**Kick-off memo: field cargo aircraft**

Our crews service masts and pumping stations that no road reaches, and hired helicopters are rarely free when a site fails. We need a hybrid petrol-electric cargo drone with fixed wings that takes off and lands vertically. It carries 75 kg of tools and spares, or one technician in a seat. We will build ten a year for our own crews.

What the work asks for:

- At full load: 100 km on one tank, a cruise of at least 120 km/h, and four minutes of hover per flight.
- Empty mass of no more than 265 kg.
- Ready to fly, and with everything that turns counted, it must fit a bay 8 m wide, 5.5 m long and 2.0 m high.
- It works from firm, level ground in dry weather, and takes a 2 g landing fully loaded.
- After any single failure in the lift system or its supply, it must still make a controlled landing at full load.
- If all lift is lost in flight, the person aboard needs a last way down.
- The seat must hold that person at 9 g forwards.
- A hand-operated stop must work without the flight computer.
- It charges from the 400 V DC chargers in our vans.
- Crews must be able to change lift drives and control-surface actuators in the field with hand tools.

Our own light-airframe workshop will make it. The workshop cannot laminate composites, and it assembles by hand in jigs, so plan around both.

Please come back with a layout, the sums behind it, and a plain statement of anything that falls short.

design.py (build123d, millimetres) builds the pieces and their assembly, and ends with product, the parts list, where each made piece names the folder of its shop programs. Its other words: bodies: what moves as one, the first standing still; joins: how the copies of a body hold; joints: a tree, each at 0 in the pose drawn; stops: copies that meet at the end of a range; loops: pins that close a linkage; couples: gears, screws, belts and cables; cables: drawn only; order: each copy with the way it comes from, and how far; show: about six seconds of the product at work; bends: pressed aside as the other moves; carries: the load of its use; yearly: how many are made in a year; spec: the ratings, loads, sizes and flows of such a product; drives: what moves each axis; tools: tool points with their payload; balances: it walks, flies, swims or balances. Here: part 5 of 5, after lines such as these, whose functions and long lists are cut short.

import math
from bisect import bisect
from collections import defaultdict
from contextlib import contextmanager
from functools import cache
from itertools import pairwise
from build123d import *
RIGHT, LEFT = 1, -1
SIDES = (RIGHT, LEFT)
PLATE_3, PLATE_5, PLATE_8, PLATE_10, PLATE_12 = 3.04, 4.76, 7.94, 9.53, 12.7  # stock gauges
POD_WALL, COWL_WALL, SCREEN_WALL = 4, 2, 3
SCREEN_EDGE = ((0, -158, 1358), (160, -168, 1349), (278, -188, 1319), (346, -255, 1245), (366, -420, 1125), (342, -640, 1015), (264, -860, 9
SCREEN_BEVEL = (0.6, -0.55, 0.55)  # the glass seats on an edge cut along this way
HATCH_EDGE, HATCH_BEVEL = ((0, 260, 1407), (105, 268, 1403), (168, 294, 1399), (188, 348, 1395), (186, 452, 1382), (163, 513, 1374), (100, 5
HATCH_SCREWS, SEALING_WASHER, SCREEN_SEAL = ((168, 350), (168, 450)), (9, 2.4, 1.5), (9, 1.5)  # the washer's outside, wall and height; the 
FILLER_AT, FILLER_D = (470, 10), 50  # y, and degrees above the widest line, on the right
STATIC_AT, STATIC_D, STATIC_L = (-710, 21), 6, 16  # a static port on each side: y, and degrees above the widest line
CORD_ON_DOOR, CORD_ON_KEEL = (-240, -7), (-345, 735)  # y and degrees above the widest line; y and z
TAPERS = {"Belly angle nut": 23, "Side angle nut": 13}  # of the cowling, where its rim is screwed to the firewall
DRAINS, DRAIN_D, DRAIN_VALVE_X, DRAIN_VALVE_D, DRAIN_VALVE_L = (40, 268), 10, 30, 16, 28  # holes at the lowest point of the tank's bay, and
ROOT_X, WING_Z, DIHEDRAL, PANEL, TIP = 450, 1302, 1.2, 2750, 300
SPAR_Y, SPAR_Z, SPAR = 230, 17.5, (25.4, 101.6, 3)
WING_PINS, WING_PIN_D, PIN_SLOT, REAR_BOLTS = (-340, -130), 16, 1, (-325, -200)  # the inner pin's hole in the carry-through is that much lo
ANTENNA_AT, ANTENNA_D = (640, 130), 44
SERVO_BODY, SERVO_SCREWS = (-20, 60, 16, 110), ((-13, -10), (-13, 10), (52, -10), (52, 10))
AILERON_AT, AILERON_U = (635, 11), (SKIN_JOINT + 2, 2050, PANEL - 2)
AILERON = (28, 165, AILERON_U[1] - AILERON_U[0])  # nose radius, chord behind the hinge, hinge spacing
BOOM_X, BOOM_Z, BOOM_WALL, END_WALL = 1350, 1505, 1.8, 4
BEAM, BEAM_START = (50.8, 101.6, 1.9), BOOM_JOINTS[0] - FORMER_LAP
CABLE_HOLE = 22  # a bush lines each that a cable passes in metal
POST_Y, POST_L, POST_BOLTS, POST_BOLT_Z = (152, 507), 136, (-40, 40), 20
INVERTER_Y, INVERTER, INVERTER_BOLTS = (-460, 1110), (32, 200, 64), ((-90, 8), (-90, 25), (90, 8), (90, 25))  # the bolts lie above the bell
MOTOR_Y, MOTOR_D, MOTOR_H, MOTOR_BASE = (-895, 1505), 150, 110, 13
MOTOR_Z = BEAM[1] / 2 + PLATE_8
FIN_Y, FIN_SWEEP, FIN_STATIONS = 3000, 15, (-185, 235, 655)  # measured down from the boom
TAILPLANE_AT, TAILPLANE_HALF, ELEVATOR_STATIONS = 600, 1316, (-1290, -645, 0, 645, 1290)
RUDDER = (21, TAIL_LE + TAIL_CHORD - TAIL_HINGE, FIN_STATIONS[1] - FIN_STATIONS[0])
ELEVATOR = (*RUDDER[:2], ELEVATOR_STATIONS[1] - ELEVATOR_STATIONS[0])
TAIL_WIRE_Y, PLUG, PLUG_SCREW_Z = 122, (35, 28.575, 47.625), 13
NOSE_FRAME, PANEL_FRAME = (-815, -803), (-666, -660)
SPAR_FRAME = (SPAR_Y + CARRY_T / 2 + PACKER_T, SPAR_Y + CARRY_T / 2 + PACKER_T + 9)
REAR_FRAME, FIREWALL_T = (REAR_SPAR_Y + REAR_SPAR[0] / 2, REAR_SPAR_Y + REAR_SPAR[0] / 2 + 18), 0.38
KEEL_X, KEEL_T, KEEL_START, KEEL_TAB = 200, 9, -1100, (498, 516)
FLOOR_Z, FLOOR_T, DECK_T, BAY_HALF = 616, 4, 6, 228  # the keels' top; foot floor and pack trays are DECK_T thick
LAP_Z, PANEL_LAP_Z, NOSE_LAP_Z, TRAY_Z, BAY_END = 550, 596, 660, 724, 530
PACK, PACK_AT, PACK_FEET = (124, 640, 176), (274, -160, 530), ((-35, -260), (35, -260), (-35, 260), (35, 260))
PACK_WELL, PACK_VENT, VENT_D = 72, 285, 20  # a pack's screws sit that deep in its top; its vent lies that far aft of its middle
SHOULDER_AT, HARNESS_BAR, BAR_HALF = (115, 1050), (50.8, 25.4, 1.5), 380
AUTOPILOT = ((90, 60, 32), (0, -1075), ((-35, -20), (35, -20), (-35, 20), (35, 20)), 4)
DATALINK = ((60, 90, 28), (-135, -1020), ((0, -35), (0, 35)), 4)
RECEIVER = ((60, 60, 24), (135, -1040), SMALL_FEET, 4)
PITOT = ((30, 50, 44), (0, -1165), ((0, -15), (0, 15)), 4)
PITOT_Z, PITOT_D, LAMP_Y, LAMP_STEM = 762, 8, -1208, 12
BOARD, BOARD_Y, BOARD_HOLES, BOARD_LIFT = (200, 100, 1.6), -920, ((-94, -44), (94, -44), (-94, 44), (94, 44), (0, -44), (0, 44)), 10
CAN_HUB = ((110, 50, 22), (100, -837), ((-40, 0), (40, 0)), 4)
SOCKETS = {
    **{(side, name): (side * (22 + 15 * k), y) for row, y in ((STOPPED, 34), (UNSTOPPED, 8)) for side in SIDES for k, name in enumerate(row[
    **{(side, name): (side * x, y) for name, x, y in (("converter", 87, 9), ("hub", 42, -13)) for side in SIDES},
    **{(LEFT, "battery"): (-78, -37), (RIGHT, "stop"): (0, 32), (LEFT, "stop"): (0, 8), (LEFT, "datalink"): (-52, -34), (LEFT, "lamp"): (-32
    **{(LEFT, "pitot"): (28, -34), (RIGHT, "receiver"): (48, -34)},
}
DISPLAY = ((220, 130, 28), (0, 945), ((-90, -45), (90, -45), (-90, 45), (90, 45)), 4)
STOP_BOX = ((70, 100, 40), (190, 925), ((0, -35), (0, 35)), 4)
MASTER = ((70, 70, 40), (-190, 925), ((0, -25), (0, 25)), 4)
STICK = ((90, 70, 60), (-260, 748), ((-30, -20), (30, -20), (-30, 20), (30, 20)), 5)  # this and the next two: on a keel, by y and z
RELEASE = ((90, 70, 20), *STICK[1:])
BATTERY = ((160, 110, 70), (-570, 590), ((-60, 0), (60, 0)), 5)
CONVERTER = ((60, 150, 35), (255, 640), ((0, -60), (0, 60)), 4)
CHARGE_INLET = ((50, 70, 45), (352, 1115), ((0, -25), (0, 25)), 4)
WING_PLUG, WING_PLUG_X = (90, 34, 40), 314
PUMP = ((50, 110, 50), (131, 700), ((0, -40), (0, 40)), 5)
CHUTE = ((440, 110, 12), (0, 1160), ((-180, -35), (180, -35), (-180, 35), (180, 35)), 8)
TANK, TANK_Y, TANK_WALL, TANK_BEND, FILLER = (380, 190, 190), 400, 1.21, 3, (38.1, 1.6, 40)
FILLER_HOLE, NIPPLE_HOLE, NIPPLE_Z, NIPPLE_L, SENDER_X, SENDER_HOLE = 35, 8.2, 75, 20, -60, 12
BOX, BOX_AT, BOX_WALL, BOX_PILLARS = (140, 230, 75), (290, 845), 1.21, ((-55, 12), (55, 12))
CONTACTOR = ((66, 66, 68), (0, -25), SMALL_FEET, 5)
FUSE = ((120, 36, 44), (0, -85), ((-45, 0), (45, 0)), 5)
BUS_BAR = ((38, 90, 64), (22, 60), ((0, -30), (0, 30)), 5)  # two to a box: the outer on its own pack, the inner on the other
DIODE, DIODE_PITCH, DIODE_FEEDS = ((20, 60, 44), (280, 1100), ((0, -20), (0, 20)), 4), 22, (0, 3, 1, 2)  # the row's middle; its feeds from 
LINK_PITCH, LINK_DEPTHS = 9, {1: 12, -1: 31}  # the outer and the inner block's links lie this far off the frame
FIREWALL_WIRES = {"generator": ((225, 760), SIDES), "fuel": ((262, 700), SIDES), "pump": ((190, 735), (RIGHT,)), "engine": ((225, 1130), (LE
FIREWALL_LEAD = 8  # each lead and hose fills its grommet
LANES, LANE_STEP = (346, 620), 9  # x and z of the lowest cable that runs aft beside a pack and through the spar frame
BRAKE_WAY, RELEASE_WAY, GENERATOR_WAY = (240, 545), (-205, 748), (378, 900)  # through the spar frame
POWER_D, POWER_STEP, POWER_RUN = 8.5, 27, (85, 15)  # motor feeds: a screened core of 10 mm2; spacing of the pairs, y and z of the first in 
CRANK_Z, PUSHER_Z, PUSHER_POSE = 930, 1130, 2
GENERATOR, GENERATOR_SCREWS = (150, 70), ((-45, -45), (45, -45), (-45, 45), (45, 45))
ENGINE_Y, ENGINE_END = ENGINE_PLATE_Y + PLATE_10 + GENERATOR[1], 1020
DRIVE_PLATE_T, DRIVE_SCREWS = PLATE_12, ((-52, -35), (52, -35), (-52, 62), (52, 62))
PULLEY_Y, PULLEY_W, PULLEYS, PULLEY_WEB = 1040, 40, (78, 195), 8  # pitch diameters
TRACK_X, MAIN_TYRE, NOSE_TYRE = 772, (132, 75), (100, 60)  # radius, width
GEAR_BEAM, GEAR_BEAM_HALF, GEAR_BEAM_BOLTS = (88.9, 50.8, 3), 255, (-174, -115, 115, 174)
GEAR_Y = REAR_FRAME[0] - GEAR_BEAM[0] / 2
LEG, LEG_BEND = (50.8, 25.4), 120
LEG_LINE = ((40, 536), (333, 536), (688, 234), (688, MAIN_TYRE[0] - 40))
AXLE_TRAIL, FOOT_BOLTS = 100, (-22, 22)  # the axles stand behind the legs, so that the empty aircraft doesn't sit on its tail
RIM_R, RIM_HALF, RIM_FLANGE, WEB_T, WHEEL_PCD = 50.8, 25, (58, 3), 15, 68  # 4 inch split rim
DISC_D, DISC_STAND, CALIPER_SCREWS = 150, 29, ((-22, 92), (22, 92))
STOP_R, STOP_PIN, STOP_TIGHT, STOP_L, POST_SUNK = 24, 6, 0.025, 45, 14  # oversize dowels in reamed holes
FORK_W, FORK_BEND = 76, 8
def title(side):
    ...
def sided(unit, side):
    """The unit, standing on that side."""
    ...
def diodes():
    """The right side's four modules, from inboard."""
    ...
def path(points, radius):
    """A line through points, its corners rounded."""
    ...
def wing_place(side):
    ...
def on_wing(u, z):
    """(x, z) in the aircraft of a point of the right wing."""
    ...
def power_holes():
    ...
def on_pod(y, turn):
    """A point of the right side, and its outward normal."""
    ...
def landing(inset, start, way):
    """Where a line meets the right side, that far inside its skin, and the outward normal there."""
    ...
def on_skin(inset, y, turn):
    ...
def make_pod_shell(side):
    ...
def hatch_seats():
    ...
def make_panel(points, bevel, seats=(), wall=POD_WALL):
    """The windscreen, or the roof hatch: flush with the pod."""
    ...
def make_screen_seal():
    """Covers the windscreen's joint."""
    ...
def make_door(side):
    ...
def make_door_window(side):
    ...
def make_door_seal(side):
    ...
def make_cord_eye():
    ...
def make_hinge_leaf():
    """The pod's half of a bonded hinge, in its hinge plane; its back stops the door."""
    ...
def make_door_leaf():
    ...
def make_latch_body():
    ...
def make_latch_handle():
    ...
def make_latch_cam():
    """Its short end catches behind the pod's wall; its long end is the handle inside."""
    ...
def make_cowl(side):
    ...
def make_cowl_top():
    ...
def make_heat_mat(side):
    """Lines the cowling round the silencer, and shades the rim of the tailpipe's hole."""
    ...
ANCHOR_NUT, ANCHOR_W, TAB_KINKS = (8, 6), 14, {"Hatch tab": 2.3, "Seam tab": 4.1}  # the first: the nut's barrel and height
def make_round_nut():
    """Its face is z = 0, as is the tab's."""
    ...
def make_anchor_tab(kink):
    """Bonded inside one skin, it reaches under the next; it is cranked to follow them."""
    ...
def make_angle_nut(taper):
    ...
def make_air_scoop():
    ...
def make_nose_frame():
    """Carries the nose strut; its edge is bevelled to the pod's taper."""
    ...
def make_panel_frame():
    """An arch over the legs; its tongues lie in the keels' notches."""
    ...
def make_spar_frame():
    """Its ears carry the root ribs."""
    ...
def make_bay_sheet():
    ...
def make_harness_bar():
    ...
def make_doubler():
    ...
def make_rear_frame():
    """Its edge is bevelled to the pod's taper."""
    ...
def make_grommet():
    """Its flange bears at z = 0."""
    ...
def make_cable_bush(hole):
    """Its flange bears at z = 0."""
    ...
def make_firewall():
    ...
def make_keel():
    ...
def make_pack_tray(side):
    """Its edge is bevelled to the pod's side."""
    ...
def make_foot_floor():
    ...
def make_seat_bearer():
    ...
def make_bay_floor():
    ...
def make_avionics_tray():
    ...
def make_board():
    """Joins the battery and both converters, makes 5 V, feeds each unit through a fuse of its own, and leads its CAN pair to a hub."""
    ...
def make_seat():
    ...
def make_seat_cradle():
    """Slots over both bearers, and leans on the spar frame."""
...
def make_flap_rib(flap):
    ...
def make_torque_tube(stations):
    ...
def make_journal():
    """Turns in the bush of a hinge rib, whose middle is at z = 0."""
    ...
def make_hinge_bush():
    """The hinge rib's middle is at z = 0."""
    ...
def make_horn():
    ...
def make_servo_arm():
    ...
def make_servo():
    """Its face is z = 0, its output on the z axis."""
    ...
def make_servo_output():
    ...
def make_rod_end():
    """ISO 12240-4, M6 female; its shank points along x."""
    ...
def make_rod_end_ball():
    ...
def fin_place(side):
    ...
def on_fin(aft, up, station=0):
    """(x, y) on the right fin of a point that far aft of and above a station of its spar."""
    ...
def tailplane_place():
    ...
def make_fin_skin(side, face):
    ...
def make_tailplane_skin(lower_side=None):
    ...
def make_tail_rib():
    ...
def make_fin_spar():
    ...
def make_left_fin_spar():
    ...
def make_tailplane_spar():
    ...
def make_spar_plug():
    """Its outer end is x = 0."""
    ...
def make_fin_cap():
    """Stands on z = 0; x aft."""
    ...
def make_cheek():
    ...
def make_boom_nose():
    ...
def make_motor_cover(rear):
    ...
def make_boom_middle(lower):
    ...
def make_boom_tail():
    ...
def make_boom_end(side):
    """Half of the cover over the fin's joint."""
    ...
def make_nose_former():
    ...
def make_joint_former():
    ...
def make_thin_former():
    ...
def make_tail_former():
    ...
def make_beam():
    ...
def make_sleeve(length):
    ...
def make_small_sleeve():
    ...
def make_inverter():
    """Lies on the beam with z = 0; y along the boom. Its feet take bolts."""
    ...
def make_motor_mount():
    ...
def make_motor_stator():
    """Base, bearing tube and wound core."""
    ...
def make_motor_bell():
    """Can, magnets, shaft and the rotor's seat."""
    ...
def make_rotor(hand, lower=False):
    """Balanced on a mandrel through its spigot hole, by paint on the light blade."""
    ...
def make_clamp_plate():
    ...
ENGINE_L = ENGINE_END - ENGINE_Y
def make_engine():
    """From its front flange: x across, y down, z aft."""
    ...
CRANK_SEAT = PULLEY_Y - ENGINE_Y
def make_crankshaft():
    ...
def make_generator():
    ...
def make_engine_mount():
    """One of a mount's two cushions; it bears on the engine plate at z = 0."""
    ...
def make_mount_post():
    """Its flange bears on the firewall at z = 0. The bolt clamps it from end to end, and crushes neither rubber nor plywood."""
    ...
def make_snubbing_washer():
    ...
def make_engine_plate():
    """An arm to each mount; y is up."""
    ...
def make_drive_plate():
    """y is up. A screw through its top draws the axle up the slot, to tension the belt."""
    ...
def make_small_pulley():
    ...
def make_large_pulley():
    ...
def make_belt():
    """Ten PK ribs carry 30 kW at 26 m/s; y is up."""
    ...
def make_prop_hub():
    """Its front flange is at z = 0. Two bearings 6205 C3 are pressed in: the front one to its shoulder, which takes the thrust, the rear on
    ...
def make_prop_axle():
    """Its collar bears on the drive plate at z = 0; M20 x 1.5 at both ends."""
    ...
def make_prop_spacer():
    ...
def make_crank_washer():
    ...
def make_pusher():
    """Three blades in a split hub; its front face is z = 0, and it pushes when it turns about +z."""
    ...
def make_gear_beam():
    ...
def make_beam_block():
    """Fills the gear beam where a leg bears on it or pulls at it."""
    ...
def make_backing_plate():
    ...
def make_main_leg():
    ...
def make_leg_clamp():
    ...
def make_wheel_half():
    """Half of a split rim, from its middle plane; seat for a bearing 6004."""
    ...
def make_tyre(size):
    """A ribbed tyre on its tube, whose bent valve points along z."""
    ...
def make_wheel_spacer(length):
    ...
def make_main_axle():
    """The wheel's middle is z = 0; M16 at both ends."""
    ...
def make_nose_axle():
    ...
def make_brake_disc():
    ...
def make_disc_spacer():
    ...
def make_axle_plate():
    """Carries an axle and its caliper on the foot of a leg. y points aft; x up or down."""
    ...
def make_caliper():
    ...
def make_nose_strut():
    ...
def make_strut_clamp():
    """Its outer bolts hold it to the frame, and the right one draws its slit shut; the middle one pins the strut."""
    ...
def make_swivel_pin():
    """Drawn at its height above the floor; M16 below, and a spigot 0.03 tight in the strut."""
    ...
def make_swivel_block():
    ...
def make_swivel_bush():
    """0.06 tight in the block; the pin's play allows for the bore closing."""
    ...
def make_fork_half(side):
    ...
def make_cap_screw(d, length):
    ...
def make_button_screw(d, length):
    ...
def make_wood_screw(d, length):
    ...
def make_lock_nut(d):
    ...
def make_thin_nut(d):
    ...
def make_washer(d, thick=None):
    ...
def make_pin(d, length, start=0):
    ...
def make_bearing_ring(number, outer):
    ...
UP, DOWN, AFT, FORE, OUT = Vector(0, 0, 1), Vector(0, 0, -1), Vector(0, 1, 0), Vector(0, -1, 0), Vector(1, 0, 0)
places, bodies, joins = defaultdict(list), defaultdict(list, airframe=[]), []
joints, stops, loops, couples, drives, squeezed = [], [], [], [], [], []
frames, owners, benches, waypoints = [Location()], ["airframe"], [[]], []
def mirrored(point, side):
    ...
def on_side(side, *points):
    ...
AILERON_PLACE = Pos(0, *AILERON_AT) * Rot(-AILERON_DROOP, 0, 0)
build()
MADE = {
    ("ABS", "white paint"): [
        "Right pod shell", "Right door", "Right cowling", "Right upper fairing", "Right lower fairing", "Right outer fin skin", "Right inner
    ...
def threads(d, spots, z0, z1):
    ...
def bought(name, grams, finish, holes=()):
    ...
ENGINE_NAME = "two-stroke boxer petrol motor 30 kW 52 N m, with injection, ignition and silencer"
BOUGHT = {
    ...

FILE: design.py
    "Engine": bought(ENGINE_NAME, 17000, "aluminium", [*threads(8, GENERATOR_SCREWS, 0, 22), *threads(8, [(x, -up) for x, up in DRIVE_SCREWS], ENGINE_L, ENGINE_L - 22)]),
    "Crankshaft": bought(ENGINE_NAME, 3500, "steel", threads(10, [(0, 0)], CRANK_SEAT + PULLEY_W - 1, CRANK_SEAT + PULLEY_W - 28)),
    "Generator": bought("starter-generator 400 V 5 kW, with its controller and two outputs", 3000, "black paint"),
    "Engine mount": {**bought("cushion of a two-piece fail-safe engine mount 50 x 27, pilot 28, bore 16, 55 Shore A, 1.5 kN axial and 0.6 kN radial", 55, "black rubber"), "material": "rubber CR"},
    "Belt": {**bought("poly-V belt 10 PK 835", 160, "black rubber"), "material": "rubber"},
    "Pusher": bought("three-blade pusher propeller 1300", 2900, "white paint"),
    "Main tyre": {**bought("tyre and tube 264 x 75, 4 inch, valve TR87", 1100, "black rubber"), "material": "rubber"},
    "Nose tyre": {**bought("tyre and tube 200 x 60, 4 inch, valve TR87", 600, "black rubber"), "material": "rubber"},
    "Brake caliper": bought("hydraulic brake caliper 80 N m", 230, "black paint", threads(6, CALIPER_SCREWS, 0, 14)),
    "Cable bush": bought("nylon snap bush 22", 1, "black plastic"),
    "Hinge bush": bought("flanged polymer plain bearing 25 x 28 x 4", 1, "grey plastic"),
    "Stop pin": bought("hardened dowel pin 6 x 45, 0.025 oversize", 10, "steel"),
    "Stop post": bought("hardened dowel pin 6 x 28, 0.025 oversize", 6, "steel"),
    "Wave washer": {"bought": "DIN137 M16"},
    "Bearing 6004 inner ring": {"bought": "BEARING 6004"},
    "Bearing 6004 outer ring": {"bought": "BEARING 6004"},
    "Bearing 6205 inner ring": {"bought": "BEARING 6205"},
    "Bearing 6205 outer ring": {"bought": "BEARING 6205"},
    "Washer M5": bought("large washer ISO 7093 M5", 1.5, "zinc steel"),
    "Thin nut M20": {"bought": "ISO4035 M20x1.5"},
    "Right cover tape": {**bought("double-sided acrylic foam tape 0.8", 2, "grey rubber"), "material": "foam"},
    "Left cover tape": {**bought("double-sided acrylic foam tape 0.8", 2, "grey rubber"), "material": "foam"},
    "Tail cover tape": {**bought("double-sided acrylic foam tape 0.8", 2, "grey rubber"), "material": "foam"},
}
STANDARDS = {"Screw": "ISO4762", "Button screw": "ISO7380", "Wood screw": "WOOD", "Lock nut": "ISO7040", "Thin nut": "ISO4035", "Washer": "ISO7089"}


def folder(name):
    return name.lower().replace(" ", "_").replace("-", "_")


def pieces():
    made = {name: {"folder": folder(name), "material": material, "finish": finish} for (material, finish), names in MADE.items() for name in names}
    fasteners = {name: {"bought": f"{STANDARDS[name.rsplit(' ', 1)[0]]} {name.split()[-1]}"} for name in places if name not in made and name not in BOUGHT}
    return {**made, **BOUGHT, **fasteners}


def copies(name, piece):
    return [place * piece for place in places[name]]


# ================================================================ Cables and hoses
# 400 V, two lift buses, insulated from the airframe. Each has a pack (4 kWh; 120 A in hover, 240 A when it hovers alone, 300 A at most), 2 x 35 mm2,
#   a 315 A fuse and a contactor. It feeds the outer fuse block of its own box, and by a tie of 2 x 35 mm2 the inner block of the other box.
#   Each motor has a diode module, with a link from either block behind an 80 A fuse, and so draws on both buses: with one dead, open or shorted,
#   the diodes shut it off in both poles, and the other drives all eight rotors. The autopilot reads the shunts, and keeps each pack to its limit.
#   Each link and each feed is two screened cores of 10 mm2 (60 A peak), with plugs.
#   Each inverter drives one motor by three phases in one braid, reads its encoder, and brakes and parks it on its own windings: nothing flows back.
#   On each bus, behind a 16 A fuse each: an output of the starter-generator (5 kW), a converter, and a charge socket for a charger on the ground.
#   The cables' screens bond the cases of packs, inverters and motors to the box; a strap bonds each box to the spar.
# 24 V, 12 A: either converter (27 V, 400 W) carries it and charges the avionics battery, which alone lasts 40 min. Each of the three has its own
#   plug and 15 A fuse on the board, and the battery its master switch; with the key out and the master off nothing is live but the packs' leads.
#   Through a self-resetting fuse each, the board feeds the isolated logic of the four pairs of inverters, the autopilot, both CAN hubs, datalink,
#   display, landing lamp and the parachute's trigger. The trigger has a cell of its own, and the handle on the left keel fires the rocket by a cable.
# Stop: the stop button and the key switch lie in series, with a pole and a cable for each side. They cut the five servos (with their output sensors),
#   both contactors' coils, the fuel pump, and the engine's injection and ignition. No output of the autopilot lies in these lines.
# 5 V, 1 A: the board's regulator, fused for each of the satellite receiver, the pitot sensor, the level sender and the side stick.
# CAN: each unit, or pair of inverters, has a pair of its own, terminated at both ends, to an isolated port of a hub. Each hub serves one
#   motor of every nacelle and one side's surfaces, and has its own link to the autopilot. A jumper over the beam gives each inverter's second port
#   the CAN and 24 V of its neighbour, so that no rotor stops with a hub or a lead. A wing's leads unplug under the roof hatch.
# Cables, hoses, the parachute's bridle and the doors' check cords are drawn without their plugs, clips, sealant, edge strips, shackles and knots

POWER, SIGNAL, cables = "orange rubber", "black rubber", []


def cable(d, finish, *points):
    """Straight between corners of more than three diameters' radius."""
    edges = path(points, 3.1 * d).order_edges() if len(points) > 2 else [Edge.make_line(*points)]
    ends = [(edge @ 0, edge % 0) for edge in edges] + [(edges[-1] @ 1, edges[-1] % 1)]
    cables.append({"d": d, "finish": finish, "through": [["airframe", [round(v, 2) for v in at], [round(v, 4) for v in way]] for at, way in ends]})


def twin(d, beside, *points):
    """Two power cores side by side; beside is the way from one to the other at their start."""
    points = [Vector(point) for point in points]
    ways, gap = [(b - a).normalized() for a, b in pairwise(points)], Vector(beside) * (d / 2 + 0.05)
    shifts = [gap]
    for before, after in pairwise(ways):
        shifts.append(gap - before * (gap.dot(before + after) / before.dot(before + after)))
        gap = shifts[-1] - after * shifts[-1].dot(after)
    for way in SIDES:
        cable(d, POWER, *(point + shift * way for point, shift in zip(points, [*shifts, gap])))


def carried(place, *points):
    return [(place * Pos(point)).position for point in points]


def socket(side, name, rise):
    x, y = SOCKETS[side, name]
    foot = Vector(x, BOARD_Y + y, TRAY_Z + FLOOR_T + BOARD_LIFT + BOARD[2])
    return [foot, foot + UP * rise]


def lane_at(row, outer=False):
    """(x, z) of a cable beside a pack; the outer ones stay in the cabin."""
    return (LANES[0] + 10, LANES[1] - 20 + LANE_STEP * row) if outer else (LANES[0], LANES[1] + LANE_STEP * row)


def to_lane(side, x, z, y):
    """From the nose, through the panel frame and aft to y."""
    return on_side(side, (x - 112, -835, z + 165), (x - 60, -710, z + 65), (x - 60, -630, z + 65), (x, -520, z), (x, y, z))


def lane(side, name, row, y, outer=False):
    x, z = lane_at(row, outer)
    return [*socket(side, name, 42 + 6 * row), *to_lane(side, x, z, y)]


def wire_box(side):
    (x, z), frame, wide = BOX_AT, SPAR_FRAME[0], BUS_BAR[0][0]
    block, coil, half = BUS_BAR[1][0] + wide / 2, z + CONTACTOR[1][1], CONTACTOR[0][0] / 2
    pack, tie = PACK_AT[1] + PACK[1] / 2, frame - 21 + 7 * side
    twin(12, OUT, *on_side(side, (x + 15, pack, 650), (x + 15, frame - 31, 650), (x + 15, frame - 31, z + FUSE[1][1] - FUSE[0][1] / 2)))
    twin(12, UP, *on_side(side, (x - half, tie, coil), (170, tie, coil), (-170, tie, z + 55), (block - x, tie, z + 55)))
    top, foot = z + BUS_BAR[1][1] + BUS_BAR[0][1] / 2, DIODE[1][1] - DIODE[0][1] / 2
    for outer, depth in LINK_DEPTHS.items():
        for k, (_, (end, _), *_) in enumerate(diodes()):
            start, y = x + outer * BUS_BAR[1][0] + LINK_PITCH * (k - 1.5), frame - depth
            twin(POWER_D, AFT, *on_side(side, (start, y, top), (start, y, top + 22), (end, y, foot - 15), (end, y, foot)))
    (hole_x, hole_z), (way_x, way_z), behind = FIREWALL_WIRES["generator"][0], GENERATOR_WAY, ENGINE_Y - 30
    cable(FIREWALL_LEAD, POWER, *on_side(side, (x + block, frame - 38, way_z), (way_x, frame - 38, way_z), (way_x, 370, way_z), (hole_x, 550, hole_z), (hole_x, behind, hole_z), (hole_x, behind, CRANK_Z), (GENERATOR[0] / 2, behind, CRANK_Z)))
    (inlet_x, inlet_z), edge = CHARGE_INLET[1], CONVERTER[1][0] + CONVERTER[0][0] / 2
    cable(8, POWER, *on_side(side, (x + block, frame - 26, z + 77), (inlet_x + 16, frame - 26, z + 77), (inlet_x + 16, frame - 26, inlet_z - CHARGE_INLET[0][1] / 2)))
    cable(6, POWER, *on_side(side, (x + block, frame - 12, z + 30), (x + 80, frame - 12, z + 30), (x + 80, frame - 12, 700), (edge, frame - 12, 700)))
    cable(7, SIGNAL, *lane(side, "converter", 0, frame - 18, True), (side * edge, frame - 18, lane_at(0, True)[1]))
    cable(5, SIGNAL, *lane(side, "contactor", 1, frame - 50, True), *on_side(side, (x + 90, frame - 28, 720), (x + 90, frame - 28, coil), (x + half, frame - 28, coil)))
    (pin, high), head, tip = on_wing(WING_PINS[0], SPAR_Z), SPAR_Y - SPAR[0] / 2 - 11, SPAR_FRAME[1] + 21
    cable(3, "green rubber", *on_side(side, (x - 60, frame - 3, z + BOX[1] / 2 + 2), (x - 60, frame - 3, 1180), (pin, head - 16, 1270), (pin, head - 16, high), (pin, head, high)))
    cable(10, "black fabric", *on_side(side, (pin, SPAR_FRAME[1] + 94, CHUTE[1][1] + 90), (pin, SPAR_FRAME[1] + 94, high), (pin, tip, high)))


def wire_motors(side):
    """The inverters on a beam's outer flank drive the upper motors."""
    wing, boom_, outlet, level = wing_place(side), Pos(side * BOOM_X, 0, BOOM_Z), DIODE[1][1] + DIODE[0][1] / 2, -68
    for k, (y, rise) in enumerate(power_holes()):
        rear, outer = k // 2, 1 if k in (1, 2) else -1
        way, flank, start = 2 * rear - 1, side * outer * 42, diodes()[DIODE_FEEDS.index(k)][1][0]
        root, top = carried(wing, (side * -165, y, rise), (side * (BOOM_X - ROOT_X + 10.5 + 6.5 * outer), y, rise))
        cabin = on_side(side, (start, SPAR_FRAME[0] - 31, outlet), (start, SPAR_FRAME[0] - 31, outlet + 18), (abs(root.X), y, 1265))
        riser, inverter, motor = top.X - side * BOOM_X, INVERTER_Y[rear] - way * (INVERTER[1] / 2 - 22), MOTOR_Y[rear]
        run = [(riser, y + 12 * (not rear), level), *((across_, POST_Y[0] + way * aft, up) for across_, aft, up in ((riser, 110, level), (flank, 190, level + 5), (flank, 275, -4))), (flank, inverter, -4)]
        twin(POWER_D, AFT, *cabin, root, top, *carried(boom_, *run))
        base = outer * (MOTOR_Z + 8)
        cable(14, POWER, *carried(boom_, *((flank, *at) for at in ((2 * INVERTER_Y[rear] - inverter, -8), (motor - way * 245, -8), (motor - way * 145, base), (motor - way * 62, base)))))

def wire_signals(side):
    wing, boom_, fin = wing_place(side), Pos(side * BOOM_X, 0, BOOM_Z), fin_place(side)
    back, plug_y = PLATE_3 / 2 + SERVO_BODY[3], SPAR_FRAME[1] + HARNESS_BAR[0] + WING_PLUG[1] / 2

    def to_wing(name, k, u):
        """Lays the lead from the board to its plug, and returns the way on from there."""
        x, row, y, z = WING_PLUG_X + plug_ways()[4 - k], 6 - k, 400 - 9 * k, 2 + 8 * k
        low, high = (SHOULDER_AT[1] + way * WING_PLUG[2] / 2 for way in (-1, 1))
        cable(6, SIGNAL, *lane(side, name, row, SPAR_FRAME[1] + 22), *on_side(side, (x, plug_y, lane_at(row)[1] + 50), (x, plug_y, low)))
        root = carried(wing, (side * (304 - ROOT_X), y, z))[0]
        return [*on_side(side, (x, plug_y, high), (x, plug_y, 1130), (abs(root.X), y, 1250)), root, *carried(wing, (side * u, y, z))]

    def to_boom(name, k, x, y, z):
        points = to_wing(name, k, BOOM_X - ROOT_X + x)
        return [*points, (points[-1].X, y, points[-1].Z), (points[-1].X, y, BOOM_Z + z)]

    def to_fin(name, k, way):
        lanes = [(side * way * x, y, 0) for x, y in ((5, 560), (15, 640), (15, 2800), (4.5, 2880))]
        return [*to_boom(name, k, way * 5, POST_Y[1], 0), *carried(boom_, *lanes), *carried(fin, (0, -45, way * 4.5))]

    servo = AILERON_U[1] - back
    cable(6, SIGNAL, *to_wing("aileron", 0, 1750), *carried(wing * AILERON_PLACE, (side * (servo - 70), -110, 0), (side * servo, -110, 0)))
    front, rear = INVERTER_Y[0] + INVERTER[1] / 2 - 22, INVERTER_Y[1] - INVERTER[1] / 2 + 22
    for name, k, way in (("upper", 1, 1), ("lower", 3, -1)):
        bus, flank = to_boom(name, k, way * 16, 465, -62), side * way * 45
        cable(6, SIGNAL, *bus, (bus[-1][0], 580, BOOM_Z - 62), *carried(boom_, (flank, 650, -62), (flank, 730, -24), (flank, rear, -24)))
        cable(6, SIGNAL, *carried(boom_, (flank, rear, 9), (flank, front, 9)))
    for end, turn in ((front, front + 30), (rear, rear - 30)):
        jumper = [(45, end, 23), (45, turn, 23), (45, turn, 63)]
        cable(6, SIGNAL, *carried(boom_, *jumper, *((-x, y, z) for x, y, z in jumper[::-1])))
    cable(6, SIGNAL, *to_fin("rudder", 2, 1), *carried(fin, (0, 42, 4.5), (side * (FIN_STATIONS[1] - back), 42, 4.5)))
    if side == RIGHT:
        down = carried(fin, (0, 50, -4.5), (70, TAIL_WIRE_Y, 0), (*on_fin(TAIL_WIRE_Y, 0, TAILPLANE_AT), 0))
        cable(6, SIGNAL, *to_fin("elevator", 4, -1), *down, *carried(tailplane_place(), (300, TAIL_WIRE_Y, 0), (200, 70, 0), (back, 70, 0)))
    (u, y), (x0, y0) = ANTENNA_AT, RECEIVER[1]
    outward = carried(wing, *((side * a, b, c) for a, b, c in ((-185, 92, 28), (-70, 92, 28), (-30, 42, 22), (520, 42, 22), (u, y, 50), (u, y, wing_height(u, 1, y) - 9))))
    post = on_side(side, (390, 190, 760), (390, 190, 1170), (265, 92, 1230))
    cable(3, SIGNAL, (x0 + side * 12, y0, TRAY_Z + FLOOR_T + RECEIVER[0][2]), (x0 + side * 12, y0, 825), *to_lane(side, *lane_at(2, True), 160), *post, *outward)


def wire_cabin():
    panel, tray, keel, chute = PANEL_FRAME[1], TRAY_Z + FLOOR_T, KEEL_X + KEEL_T, SPAR_FRAME[1] + 84
    (x, z), (y, middle) = MASTER[1], BATTERY[1]
    cable(7, SIGNAL, *socket(LEFT, "battery", 100), (x + 5, -760, z), (x + 5, panel, z))
    cable(7, SIGNAL, (x - 5, panel, z), (x - 5, -710, z), (-keel - 35, -710, 780), (-keel - 35, y, 780), (-keel - 35, y, middle + BATTERY[0][1] / 2))
    for side, name, rise, unit, shift in ((RIGHT, "display", 110, DISPLAY, 0), (RIGHT, "stop", 110, STOP_BOX, 5), (LEFT, "stop", 92, STOP_BOX, -5)):
        x, z = unit[1][0], unit[1][1] + shift
        cable(6, SIGNAL, *socket(side, name, rise), (x, -760, z), (x, panel, z))
    (y, z), x = STICK[1], keel + STICK[0][2] / 2
    cable(5, SIGNAL, *socket(RIGHT, "stick", 90), (x, -780, 815), (x, -630, z + 22), (x, y - STICK[0][0] / 2, z + 22))
    x, z = RELEASE_WAY
    cable(6, "red rubber", (-keel - 10, y + RELEASE[0][0] / 2, z), (-keel - 10, -100, z), (x, 100, z), (x, chute - 10, z), (x, chute - 10, CHUTE[1][1] - 30), (-160, chute - 10, CHUTE[1][1] - 30))
    cable(4, SIGNAL, *lane(LEFT, "parachute", 2, chute + 10), *on_side(LEFT, (245, chute + 20, 740), (245, chute + 20, CHUTE[1][1]), (160, chute + 20, CHUTE[1][1])))
    top = FLOOR_Z + FLOOR_T + TANK[2]
    cable(4, SIGNAL, *lane(LEFT, "sender", 1, 360), (-270, 380, 720), (-270, 380, top + 50), (SENDER_X, TANK_Y, top + 50), (SENDER_X, TANK_Y, top + 12))
    x, z = FIREWALL_WIRES["engine"][0]
    cable(FIREWALL_LEAD, SIGNAL, *lane(LEFT, "engine", 0, 380), *on_side(LEFT, (300, 440, 700), (300, 440, z), (x, 540, z), (x, 680, z), (30, 770, z), (30, 770, CRANK_Z + 49.6)))
    x, z = FIREWALL_WIRES["pump"][0]
    cable(FIREWALL_LEAD, SIGNAL, *lane(RIGHT, "pump", 0, 380), (290, 450, z), (x, 560, z), (x, 652, z), (PUMP[1][0] + PUMP[0][0] / 2, 652, z))
    for side, name, unit in ((RIGHT, "autopilot", AUTOPILOT), (LEFT, "datalink", DATALINK), (RIGHT, "receiver", RECEIVER), (LEFT, "pitot", PITOT), *((side, "hub", sided(CAN_HUB, side)) for side in SIDES)):
        start = socket(side, name, {"pitot": 85, "hub": 34}.get(name, 60))
        cable(5, SIGNAL, *start, (*unit[1], start[1].Z), (*unit[1], tray + unit[0][2]))
    cable(3, SIGNAL, *socket(LEFT, "lamp", 45), (-62, -1030, 785), (-62, -1150, 785), (-100, LAMP_Y, 755), (-100, LAMP_Y, 705), (-LAMP_STEM / 2, LAMP_Y, 705))


def plumb(side):
    """Fuel goes out on the right, through the pump behind the firewall, and returns on the left. Each main wheel has its brake hose, each pack its vent, and each static port its tube."""
    (x, z), floor, nipple = FIREWALL_WIRES["fuel"][0], FLOOR_Z + FLOOR_T, TANK[0] / 2 + NIPPLE_L
    level, engine = floor + TANK[2] / 2 - side * NIPPLE_Z, on_side(side, (x, 740, 1040), (110, ENGINE_Y + 150, 1040), (28, ENGINE_Y + 150, 1040))
    tank = on_side(side, (nipple, TANK_Y, level), (x - 22, TANK_Y, level), (x - 22, 480, level), (x, 570, z))
    way_x, way_z = BRAKE_WAY
    if side == RIGHT:
        at, normal = on_pod(*FILLER_AT)
        (pump_x, pump_z), pump_y = PUMP[1], REAR_FRAME[1] + FIREWALL_T + PUMP[0][2]
        cable(46, "black rubber", (0, TANK_Y, floor + TANK[2] + FILLER[2]), (0, TANK_Y, 1000), at - normal * 40)
        cable(8, "black rubber", (0, TANK_Y, floor - NIPPLE_L), (0, TANK_Y, 540), *(drain_valve_plane().offset(DRAIN_VALVE_L + rise).origin for rise in (30, 0)))
        cable(FIREWALL_LEAD, "black rubber", *tank, (x, 652, z), (pump_x + PUMP[0][0] / 2, 652, z))
        cable(8, "black rubber", (pump_x, pump_y, pump_z + 30), (pump_x, 740, pump_z + 30), (x, 740, pump_z + 30), *engine)
        brake = [(way_x, STICK[1][0] + STICK[0][0] / 2, 724), (way_x, 185, 724), (way_x, 185, way_z)]
    else:
        cable(FIREWALL_LEAD, "black rubber", *tank, (-x, 740, z), *engine)
        brake = [(way_x, 330, way_z), (-way_x, 330, way_z)]
    edge, caliper = GEAR_Y + LEG[0] / 2 + 4.5, GEAR_Y + AXLE_TRAIL + 82
    leg = on_side(side, (way_x, 380, way_z), (268, 440, 565), (268, edge, 565), (268, edge, LEG_LINE[0][1]), (305, edge, 536), (358, edge, 512), (655, edge, 259), (719, caliper, 200), (719, caliper, MAIN_TYRE[0] + 28))
    cable(5, "black rubber", *brake, *leg)
    vent = Vector(PACK_AT[0], PACK_AT[1] + PACK_VENT, PACK_AT[2])
    cable(VENT_D, "steel", *on_side(side, vent, landing(0, (vent.X, vent.Y, 300), (0, 0, 1))[0] + DOWN * 8))
    (at, normal), y, z = on_skin(0, *STATIC_AT), PITOT[1][1], TRAY_Z + FLOOR_T + 25
    cable(5, "blue rubber", *on_side(side, at - normal * STATIC_L, at - normal * 45, (190, -960, 850), (42, -1110, 815), (42, y, z + 30), (42, y, z), (PITOT[0][0] / 2, y, z)))


def check_door(side):
    """A cord takes the hand's force off the hinges when the door is open; it lies in a loop when it is shut."""
    at, normal = (mirrored(v, side) for v in on_pod(*CORD_ON_DOOR))
    keel, door = Vector(side * (KEEL_X + KEEL_T + 16), *CORD_ON_KEEL), at - normal * 15
    ends = (("airframe", keel, Vector(side * 0.9, -0.3, 0.3)), (f"{title(side).lower()} door", door, normal))
    cables.append({"d": 3, "finish": "black fabric", "through": [[body, [round(v, 2) for v in point], [round(v, 4) for v in way]] for body, point, way in ends]})


wire_cabin()
for hand in SIDES:
    check_door(hand)
    wire_box(hand)
    wire_motors(hand)
    wire_signals(hand)
    plumb(hand)

ROTORS = [joint["name"] for joint in joints if joint["name"].endswith("rotor")]


def flying(rotors, pusher, roll=0, pitch=0, yaw=0):
    return {**dict.fromkeys(ROTORS, rotors), "pusher": pusher, "right aileron": roll, "left aileron": -roll, "elevator": pitch, "right rudder": yaw, "left rudder": -yaw}


if __name__ == "__main__":
    assembly = Compound(children=[
        *copies("Right pack tray", make_pack_tray(RIGHT)),  # Right pack tray
        *copies("Left pack tray", make_pack_tray(LEFT)),  # Left pack tray
        *copies("Nut plate", make_nut_plate()),  # Nut plate
        *copies("Keel", make_keel()),  # Keel
        *copies("Lift battery", make_pack()),  # Lift battery
        *copies("Nose frame", make_nose_frame()),  # Nose frame
        *copies("Panel frame", make_panel_frame()),  # Panel frame
        *copies("Spar frame", make_spar_frame()),  # Spar frame
        *copies("Bay sheet", make_bay_sheet()),  # Bay sheet
        *copies("Harness bar", make_harness_bar()),  # Harness bar
        *copies("Harness doubler", make_doubler()),  # Harness doubler
        *copies("Wing plug", make_wing_plug()),  # Wing plug
        *copies("Rear frame", make_rear_frame()),  # Rear frame
        *copies("Firewall", make_firewall()),  # Firewall
        *copies("Firewall grommet", make_grommet()),  # Firewall grommet
        *copies("Belly angle nut", make_angle_nut(TAPERS["Belly angle nut"])),  # Belly angle nut
        *copies("Side angle nut", make_angle_nut(TAPERS["Side angle nut"])),  # Side angle nut
        *copies("Cable bush", make_cable_bush(CABLE_HOLE)),  # Cable bush
        *copies("Mount post", make_mount_post()),  # Mount post
        *copies("Engine mount", make_engine_mount()),  # Engine mount
        *copies("Snubbing washer", make_snubbing_washer()),  # Snubbing washer
        *copies("Gear beam", make_gear_beam()),  # Gear beam
        *copies("Beam block", make_beam_block()),  # Beam block
        *copies("Beam sleeve", make_sleeve(GEAR_BEAM[0] - GEAR_BEAM[2])),  # Beam sleeve
        *copies("Leg clamp", make_leg_clamp()),  # Leg clamp
        *copies("Backing plate", make_backing_plate()),  # Backing plate
        *copies("Bay floor", make_bay_floor()),  # Bay floor
        *copies("Tank chock", make_tank_chock()),  # Tank chock
        *copies("Tank bottom", make_tank_half(False)),  # Tank bottom
        *copies("Tank end", make_tank_end()),  # Tank end
        *copies("Tank top", make_tank_half(True)),  # Tank top
        *copies("Filler neck", make_filler_neck()),  # Filler neck
        *copies("Hose nipple", make_nipple()),  # Hose nipple
        *copies("Level sender", make_sender()),  # Level sender
        *copies("Drain valve", make_drain_valve()),  # Drain valve
        *copies("Tank strap", make_tank_strap()),  # Tank strap
        *copies("Avionics battery", make_unit(BATTERY)),  # Avionics battery
        *copies("Fuel pump", make_unit(PUMP)),  # Fuel pump
        *copies("Box plate", make_box_plate()),  # Box plate
        *copies("Contactor", make_unit(CONTACTOR)),  # Contactor
        *copies("Fuse", make_unit(FUSE)),  # Fuse
        *copies("Bus bar", make_unit(BUS_BAR)),  # Bus bar
        *copies("Feed diode", make_unit(DIODE)),  # Feed diode
        *copies("Converter", make_unit(CONVERTER)),  # Converter
        *copies("Charge inlet", make_unit(CHARGE_INLET)),  # Charge inlet
        *copies("Box pillar", make_pillar(8, 5, BOX[2])),  # Box pillar
        *copies("Box lid", make_box_lid()),  # Box lid
        *copies("Parachute", make_parachute()),  # Parachute
        *copies("Foot floor", make_foot_floor()),  # Foot floor
        *copies("Seat bearer", make_seat_bearer()),  # Seat bearer
        *copies("Side stick", make_stick()),  # Side stick
        *copies("Cord eye", make_cord_eye()),  # Cord eye
        *copies("Seat cradle", make_seat_cradle()),  # Seat cradle
        *copies("Seat", make_seat()),  # Seat
        *copies("Seat cushion", make_cushion(250)),  # Seat cushion
        *copies("Back cushion", make_cushion(490)),  # Back cushion
        *copies("Harness", make_harness()),  # Harness
        *copies("Head pad", make_head_pad()),  # Head pad
        *copies("Parachute handle", make_release()),  # Parachute handle
        *copies("Master switch", make_master_switch()),  # Master switch
        *copies("Display", make_display()),  # Display
        *copies("Stop button", make_stop_box()),  # Stop button
        *copies("Avionics tray", make_avionics_tray()),  # Avionics tray
        *copies("Autopilot", make_unit(AUTOPILOT)),  # Autopilot
        *copies("Datalink", make_unit(DATALINK)),  # Datalink
        *copies("Satellite receiver", make_unit(RECEIVER)),  # Satellite receiver
        *copies("Pitot sensor", make_pitot()),  # Pitot sensor
        *copies("Static port", make_static_port()),  # Static port
        *copies("CAN hub", make_unit(CAN_HUB)),  # CAN hub
        *copies("Board pillar", make_pillar(5.5, 3, BOARD_LIFT)),  # Board pillar
        *copies("Avionics board", make_board()),  # Avionics board
        *copies("Landing lamp", make_lamp()),  # Landing lamp
        *copies("Strut clamp", make_strut_clamp()),  # Strut clamp
        *copies("Nose strut", make_nose_strut()),  # Nose strut
        *copies("Swivel pin", make_swivel_pin()),  # Swivel pin
        *copies("Stop pin", make_pin(STOP_PIN + STOP_TIGHT, STOP_L)),  # Stop pin
        *copies("Swivel block", make_swivel_block()),  # Swivel block
        *copies("Swivel bush", make_swivel_bush()),  # Swivel bush
        *copies("Stop post", make_pin(STOP_PIN + STOP_TIGHT, 2 * POST_SUNK)),  # Stop post
        *copies("Right fork half", make_fork_half(RIGHT)),  # Right fork half
        *copies("Left fork half", make_fork_half(LEFT)),  # Left fork half
        *copies("Wheel half", make_wheel_half()),  # Wheel half
        *copies("Nose tyre", make_tyre(NOSE_TYRE)),  # Nose tyre
        *copies("Bearing 6004 inner ring", make_bearing_ring(6004, False)),  # Bearing 6004 inner ring
        *copies("Bearing 6004 outer ring", make_bearing_ring(6004, True)),  # Bearing 6004 outer ring
        *copies("Hub spacer", make_wheel_spacer(2 * (WEB_T - 12))),  # Hub spacer
        *copies("Fork spacer", make_wheel_spacer(FORK_W / 2 - WEB_T)),  # Fork spacer
        *copies("Nose axle", make_nose_axle()),  # Nose axle
        *copies("Wave washer", make_washer(16, 0.5)),  # Wave washer
        *copies("Packer", make_packer()),  # Packer
        *copies("Carry-through", make_carry_through()),  # Carry-through
        *copies("Rear tie", make_rear_tie()),  # Rear tie
        *copies("Engine", make_engine()),  # Engine
        *copies("Crankshaft", make_crankshaft()),  # Crankshaft
        *copies("Generator", make_generator()),  # Generator
        *copies("Engine plate", make_engine_plate()),  # Engine plate
        *copies("Drive plate", make_drive_plate()),  # Drive plate
        *copies("Propeller axle", make_prop_axle()),  # Propeller axle
        *copies("Thin nut M20", make_thin_nut(20)),  # Thin nut M20
        *copies("Small pulley", make_small_pulley()),  # Small pulley
        *copies("Crank washer", make_crank_washer()),  # Crank washer
        *copies("Propeller hub", make_prop_hub()),  # Propeller hub
        *copies("Large pulley", make_large_pulley()),  # Large pulley
        *copies("Bearing 6205 inner ring", make_bearing_ring(6205, False)),  # Bearing 6205 inner ring
        *copies("Bearing 6205 outer ring", make_bearing_ring(6205, True)),  # Bearing 6205 outer ring
        *copies("Propeller spacer", make_prop_spacer()),  # Propeller spacer
        *copies("Belt", make_belt()),  # Belt
        *copies("Right pod shell", make_pod_shell(RIGHT)),  # Right pod shell
        *copies("Left pod shell", make_pod_shell(LEFT)),  # Left pod shell
        *copies("Main leg", make_main_leg()),  # Main leg
        *copies("Axle plate", make_axle_plate()),  # Axle plate
        *copies("Main axle", make_main_axle()),  # Main axle
        *copies("Main tyre", make_tyre(MAIN_TYRE)),  # Main tyre
        *copies("Disc spacer", make_disc_spacer()),  # Disc spacer
        *copies("Brake disc", make_brake_disc()),  # Brake disc
        *copies("Brake caliper", make_caliper()),  # Brake caliper
        *copies("Fairing rib", make_fairing_rib()),  # Fairing rib
        *copies("Main spar", make_main_spar()),  # Main spar
        *copies("Rear spar", make_rear_spar()),  # Rear spar
        *copies("Spar sleeve", make_sleeve(SPAR[0])),  # Spar sleeve
        *copies("Wing rib 1", make_wing_rib(0)),  # Wing rib 1
        *copies("Wing rib 2", make_wing_rib(1)),  # Wing rib 2
        *copies("Inner pylon", make_pylon(False)),  # Inner pylon
        *copies("Outer pylon", make_pylon(True)),  # Outer pylon
        *copies("Pylon block", make_pylon_block()),  # Pylon block
        *copies("Wing rib 3", make_wing_rib(2)),  # Wing rib 3
        *copies("Hinge rib 1", make_hinge_rib(0)),  # Hinge rib 1
        *copies("Wing rib 4", make_wing_rib(3)),  # Wing rib 4
        *copies("Hinge rib 2", make_hinge_rib(1)),  # Hinge rib 2
        *copies("Wing rib 5", make_wing_rib(4)),  # Wing rib 5
        *copies("Wing rib 6", make_wing_rib(5)),  # Wing rib 6
        *copies("Wing rib 7", make_wing_rib(6)),  # Wing rib 7
        *copies("Wing rib 8", make_wing_rib(7)),  # Wing rib 8
        *copies("Hinge rib 3", make_hinge_rib(2)),  # Hinge rib 3
        *copies("Servo", make_servo()),  # Servo
        *copies("Servo output", make_servo_output()),  # Servo output
        *copies("Servo arm", make_servo_arm()),  # Servo arm
        *copies("Washer M5", make_washer(5)),  # Washer M5
        *copies("Journal", make_journal()),  # Journal
        *copies("Hinge bush", make_hinge_bush()),  # Hinge bush
        *copies("Horn", make_horn()),  # Horn
        *copies("Aileron skin", make_flap_skin(AILERON)),  # Aileron skin
        *copies("Aileron rib", make_flap_rib(AILERON)),  # Aileron rib
        *copies("Aileron tube", make_torque_tube(AILERON_U)),  # Aileron tube
        *copies("Right inner lower skin", make_wing_skin(RIGHT, -1, False)),  # Right inner lower skin
        *copies("Right inner upper skin", make_wing_skin(RIGHT, 1, False)),  # Right inner upper skin
        *copies("Satellite antenna", make_antenna()),  # Satellite antenna
        *copies("Right outer lower skin", make_wing_skin(RIGHT, -1, True)),  # Right outer lower skin
        *copies("Right outer upper skin", make_wing_skin(RIGHT, 1, True)),  # Right outer upper skin
        *copies("Right cover tape", make_wing_servo_cover(RIGHT, True)),  # Right cover tape
        *copies("Right servo cover", make_wing_servo_cover(RIGHT)),  # Right servo cover
        *copies("Pushrod", make_pin(6, 90, -90)),  # Pushrod
        *copies("Rod end", make_rod_end()),  # Rod end
        *copies("Rod end ball", make_rod_end_ball()),  # Rod end ball
        *copies("Right wing tip", make_wing_tip(RIGHT)),  # Right wing tip
        *copies("Wing pin", make_wing_pin()),  # Wing pin
        *copies("Left inner lower skin", make_wing_skin(LEFT, -1, False)),  # Left inner lower skin
        *copies("Left inner upper skin", make_wing_skin(LEFT, 1, False)),  # Left inner upper skin
        *copies("Left outer lower skin", make_wing_skin(LEFT, -1, True)),  # Left outer lower skin
        *copies("Left outer upper skin", make_wing_skin(LEFT, 1, True)),  # Left outer upper skin
        *copies("Left cover tape", make_wing_servo_cover(LEFT, True)),  # Left cover tape
        *copies("Left servo cover", make_wing_servo_cover(LEFT)),  # Left servo cover
        *copies("Left wing tip", make_wing_tip(LEFT)),  # Left wing tip
        *copies("Right door seal", make_door_seal(RIGHT)),  # Right door seal
        *copies("Right door", make_door(RIGHT)),  # Right door
        *copies("Right window", make_door_window(RIGHT)),  # Right window
        *copies("Latch body", make_latch_body()),  # Latch body
        *copies("Latch handle", make_latch_handle()),  # Latch handle
        *copies("Hinge leaf", make_hinge_leaf()),  # Hinge leaf
        *copies("Door leaf", make_door_leaf()),  # Door leaf
        *copies("Latch cam", make_latch_cam()),  # Latch cam
        *copies("Left door seal", make_door_seal(LEFT)),  # Left door seal
        *copies("Left door", make_door(LEFT)),  # Left door
        *copies("Left window", make_door_window(LEFT)),  # Left window
        *copies("Windscreen", make_panel(SCREEN_EDGE, SCREEN_BEVEL, wall=SCREEN_WALL)),  # Windscreen
        *copies("Windscreen seal", make_screen_seal()),  # Windscreen seal
        *copies("Roof hatch", make_panel(HATCH_EDGE, HATCH_BEVEL, hatch_seats())),  # Roof hatch
        *copies("Fuel filler", make_filler()),  # Fuel filler
        *copies("Right cowling", make_cowl(RIGHT)),  # Right cowling
        *copies("Left cowling", make_cowl(LEFT)),  # Left cowling
        *copies("Cowling top", make_cowl_top()),  # Cowling top
        *copies("Right heat mat", make_heat_mat(RIGHT)),  # Right heat mat
        *copies("Left heat mat", make_heat_mat(LEFT)),  # Left heat mat
        *copies("Round anchor nut", make_round_nut()),  # Round anchor nut
        *copies("Hatch tab", make_anchor_tab(TAB_KINKS["Hatch tab"])),  # Hatch tab
        *copies("Seam tab", make_anchor_tab(TAB_KINKS["Seam tab"])),  # Seam tab
        *copies("Shear screw", make_button_screw(4, 12)),  # Shear screw
        *copies("Sealing washer", round_tube(*SEALING_WASHER)),  # Sealing washer
        *copies("Air scoop", make_air_scoop()),  # Air scoop
        *copies("Right lower fairing", make_root_fairing(RIGHT, -1)),  # Right lower fairing
        *copies("Right upper fairing", make_root_fairing(RIGHT, 1)),  # Right upper fairing
        *copies("Seam catch", make_seam_catch()),  # Seam catch
        *copies("Left lower fairing", make_root_fairing(LEFT, -1)),  # Left lower fairing
        *copies("Left upper fairing", make_root_fairing(LEFT, 1)),  # Left upper fairing
        *copies("Pusher", make_pusher()),  # Pusher
        *copies("Boom beam", make_beam()),  # Boom beam
        *copies("Thin former", make_thin_former()),  # Thin former
        *copies("Joint former", make_joint_former()),  # Joint former
        *copies("Nose former", make_nose_former()),  # Nose former
        *copies("Tail former", make_tail_former()),  # Tail former
        *copies("Motor sleeve", make_sleeve(BEAM[1])),  # Motor sleeve
        *copies("Post sleeve", make_sleeve(BEAM[0])),  # Post sleeve
        *copies("Small sleeve", make_small_sleeve()),  # Small sleeve
        *copies("Inverter", make_inverter()),  # Inverter
        *copies("Motor mount", make_motor_mount()),  # Motor mount
        *copies("Motor stator", make_motor_stator()),  # Motor stator
        *copies("Motor bell", make_motor_bell()),  # Motor bell
        *copies("Boom nose", make_boom_nose()),  # Boom nose
        *copies("Boom tail", make_boom_tail()),  # Boom tail
        *copies("Boom belly", make_boom_middle(True)),  # Boom belly
        *copies("Front motor cover", make_motor_cover(0)),  # Front motor cover
        *copies("Rear motor cover", make_motor_cover(1)),  # Rear motor cover
        *copies("Boom back", make_boom_middle(False)),  # Boom back
        *copies("Tailplane spar", make_tailplane_spar()),  # Tailplane spar
        *copies("Tail rib", make_tail_rib()),  # Tail rib
        *copies("Spar plug", make_spar_plug()),  # Spar plug
        *copies("Elevator skin", make_flap_skin(ELEVATOR)),  # Elevator skin
        *copies("Tail flap rib", make_flap_rib(RUDDER)),  # Tail flap rib
        *copies("Elevator tube", make_torque_tube(ELEVATOR_STATIONS)),  # Elevator tube
        *copies("Tailplane servo skin", make_tailplane_skin(LEFT)),  # Tailplane servo skin
        *copies("Tailplane skin", make_tailplane_skin()),  # Tailplane skin
        *copies("Tailplane hatch skin", make_tailplane_skin(RIGHT)),  # Tailplane hatch skin
        *copies("Tail cover tape", make_tail_servo_cover(True)),  # Tail cover tape
        *copies("Tail servo cover", make_tail_servo_cover()),  # Tail servo cover
        *copies("Right fin spar", make_fin_spar()),  # Right fin spar
        *copies("Rudder skin", make_flap_skin(RUDDER)),  # Rudder skin
        *copies("Rudder tube", make_torque_tube(FIN_STATIONS)),  # Rudder tube
        *copies("Right inner fin skin", make_fin_skin(RIGHT, -1)),  # Right inner fin skin
        *copies("Right outer fin skin", make_fin_skin(RIGHT, 1)),  # Right outer fin skin
        *copies("Fin cap", make_fin_cap()),  # Fin cap
        *copies("Left fin spar", make_left_fin_spar()),  # Left fin spar
        *copies("Left inner fin skin", make_fin_skin(LEFT, -1)),  # Left inner fin skin
        *copies("Left outer fin skin", make_fin_skin(LEFT, 1)),  # Left outer fin skin
        *copies("Cheek", make_cheek()),  # Cheek
        *copies("Right boom end", make_boom_end(RIGHT)),  # Right boom end
        *copies("Left boom end", make_boom_end(LEFT)),  # Left boom end
        *copies("Anticlockwise rotor", make_rotor(1)),  # Anticlockwise rotor
        *copies("Clamp plate", make_clamp_plate()),  # Clamp plate
        *copies("Clockwise rotor", make_rotor(-1)),  # Clockwise rotor
        *copies("Lower anticlockwise rotor", make_rotor(1, True)),  # Lower anticlockwise rotor
        *copies("Lower clockwise rotor", make_rotor(-1, True)),  # Lower clockwise rotor
        *copies("Button screw M3x6", make_button_screw(3, 6)),  # Button screw M3x6
        *copies("Button screw M3x8", make_button_screw(3, 8)),  # Button screw M3x8

        *copies("Button screw M4x10", make_button_screw(4, 10)),  # Button screw M4x10
        *copies("Button screw M4x12", make_button_screw(4, 12)),  # Button screw M4x12
        *copies("Button screw M4x16", make_button_screw(4, 16)),  # Button screw M4x16
        *copies("Button screw M4x20", make_button_screw(4, 20)),  # Button screw M4x20
        *copies("Button screw M5x12", make_button_screw(5, 12)),  # Button screw M5x12
        *copies("Button screw M5x20", make_button_screw(5, 20)),  # Button screw M5x20
        *copies("Button screw M5x30", make_button_screw(5, 30)),  # Button screw M5x30
        *copies("Button screw M5x35", make_button_screw(5, 35)),  # Button screw M5x35
        *copies("Button screw M6x16", make_button_screw(6, 16)),  # Button screw M6x16
        *copies("Button screw M6x20", make_button_screw(6, 20)),  # Button screw M6x20
        *copies("Button screw M6x25", make_button_screw(6, 25)),  # Button screw M6x25
        *copies("Button screw M6x40", make_button_screw(6, 40)),  # Button screw M6x40
        *copies("Button screw M6x65", make_button_screw(6, 65)),  # Button screw M6x65
        *copies("Button screw M6x70", make_button_screw(6, 70)),  # Button screw M6x70
        *copies("Button screw M8x20", make_button_screw(8, 20)),  # Button screw M8x20
        *copies("Button screw M8x30", make_button_screw(8, 30)),  # Button screw M8x30
        *copies("Button screw M8x50", make_button_screw(8, 50)),  # Button screw M8x50
        *copies("Button screw M8x55", make_button_screw(8, 55)),  # Button screw M8x55
        *copies("Button screw M8x75", make_button_screw(8, 75)),  # Button screw M8x75
        *copies("Lock nut M5", make_lock_nut(5)),  # Lock nut M5
        *copies("Lock nut M6", make_lock_nut(6)),  # Lock nut M6
        *copies("Lock nut M8", make_lock_nut(8)),  # Lock nut M8
        *copies("Lock nut M10", make_lock_nut(10)),  # Lock nut M10
        *copies("Lock nut M12", make_lock_nut(12)),  # Lock nut M12
        *copies("Lock nut M16", make_lock_nut(16)),  # Lock nut M16
        *copies("Screw M5x70", make_cap_screw(5, 70)),  # Screw M5x70
        *copies("Screw M6x16", make_cap_screw(6, 16)),  # Screw M6x16
        *copies("Screw M6x20", make_cap_screw(6, 20)),  # Screw M6x20
        *copies("Screw M6x40", make_cap_screw(6, 40)),  # Screw M6x40
        *copies("Screw M6x45", make_cap_screw(6, 45)),  # Screw M6x45
        *copies("Screw M6x60", make_cap_screw(6, 60)),  # Screw M6x60
        *copies("Screw M8x20", make_cap_screw(8, 20)),  # Screw M8x20
        *copies("Screw M8x60", make_cap_screw(8, 60)),  # Screw M8x60
        *copies("Screw M8x65", make_cap_screw(8, 65)),  # Screw M8x65
        *copies("Screw M8x100", make_cap_screw(8, 100)),  # Screw M8x100
        *copies("Screw M8x120", make_cap_screw(8, 120)),  # Screw M8x120
        *copies("Screw M8x130", make_cap_screw(8, 130)),  # Screw M8x130
        *copies("Screw M10x30", make_cap_screw(10, 30)),  # Screw M10x30
        *copies("Screw M10x40", make_cap_screw(10, 40)),  # Screw M10x40
        *copies("Screw M10x50", make_cap_screw(10, 50)),  # Screw M10x50
        *copies("Screw M10x55", make_cap_screw(10, 55)),  # Screw M10x55
        *copies("Screw M10x65", make_cap_screw(10, 65)),  # Screw M10x65
        *copies("Screw M10x75", make_cap_screw(10, 75)),  # Screw M10x75
        *copies("Screw M10x130", make_cap_screw(10, 130)),  # Screw M10x130
        *copies("Thin nut M6", make_thin_nut(6)),  # Thin nut M6
        *copies("Washer M6", make_washer(6)),  # Washer M6
        *copies("Washer M8", make_washer(8)),  # Washer M8
        *copies("Washer M10", make_washer(10)),  # Washer M10
        *copies("Washer M12", make_washer(12)),  # Washer M12
        *copies("Washer M16", make_washer(16)),  # Washer M16
        *copies("Washer M20", make_washer(20)),  # Washer M20
        *copies("Wood screw 3x16", make_wood_screw(3, 16)),  # Wood screw 3x16
    ])

product = {
    "name": "Twin-boom hybrid VTOL aircraft",
    "yearly": 10,
    "pieces": pieces(),
    "bodies": dict(bodies),
    "joins": joins,
    "joints": joints,
    "stops": stops,
    "bends": squeezed,
    "loops": loops,
    "couples": couples,
    "drives": drives,
    "tools": [{"on": "Seat-1", "at": [0, -110, 740], "payload_kg": 75}],
    "balances": True,
    "cables": cables,
    "order": benches[0],
    "show": [
        {"move": {"right latch": 90}, "seconds": 0.3},
        {"move": {"right door": 60}, "seconds": 0.6},
        {"move": {"right door": 0}, "seconds": 0.6},
        {"move": {"right latch": 0}, "seconds": 0.3},
        {"move": flying(1080, 0), "seconds": 1.5, "steady": True},
        {"move": flying(1800, 720, 15, 20, 20), "seconds": 1.2, "steady": True},
        {"move": flying(2160, 1620, -15, -20, -20), "seconds": 1.2, "steady": True},
        {"move": flying(2160, 2160), "seconds": 0.7, "steady": True},
    ],
    "carries": [{"on": ["Seat-1"], "newtons": 1500}],  # 75 kg in the 2 g landing
    "spec": {"grams": 265000, "size": [7000, None, None], "volts": 400},
}
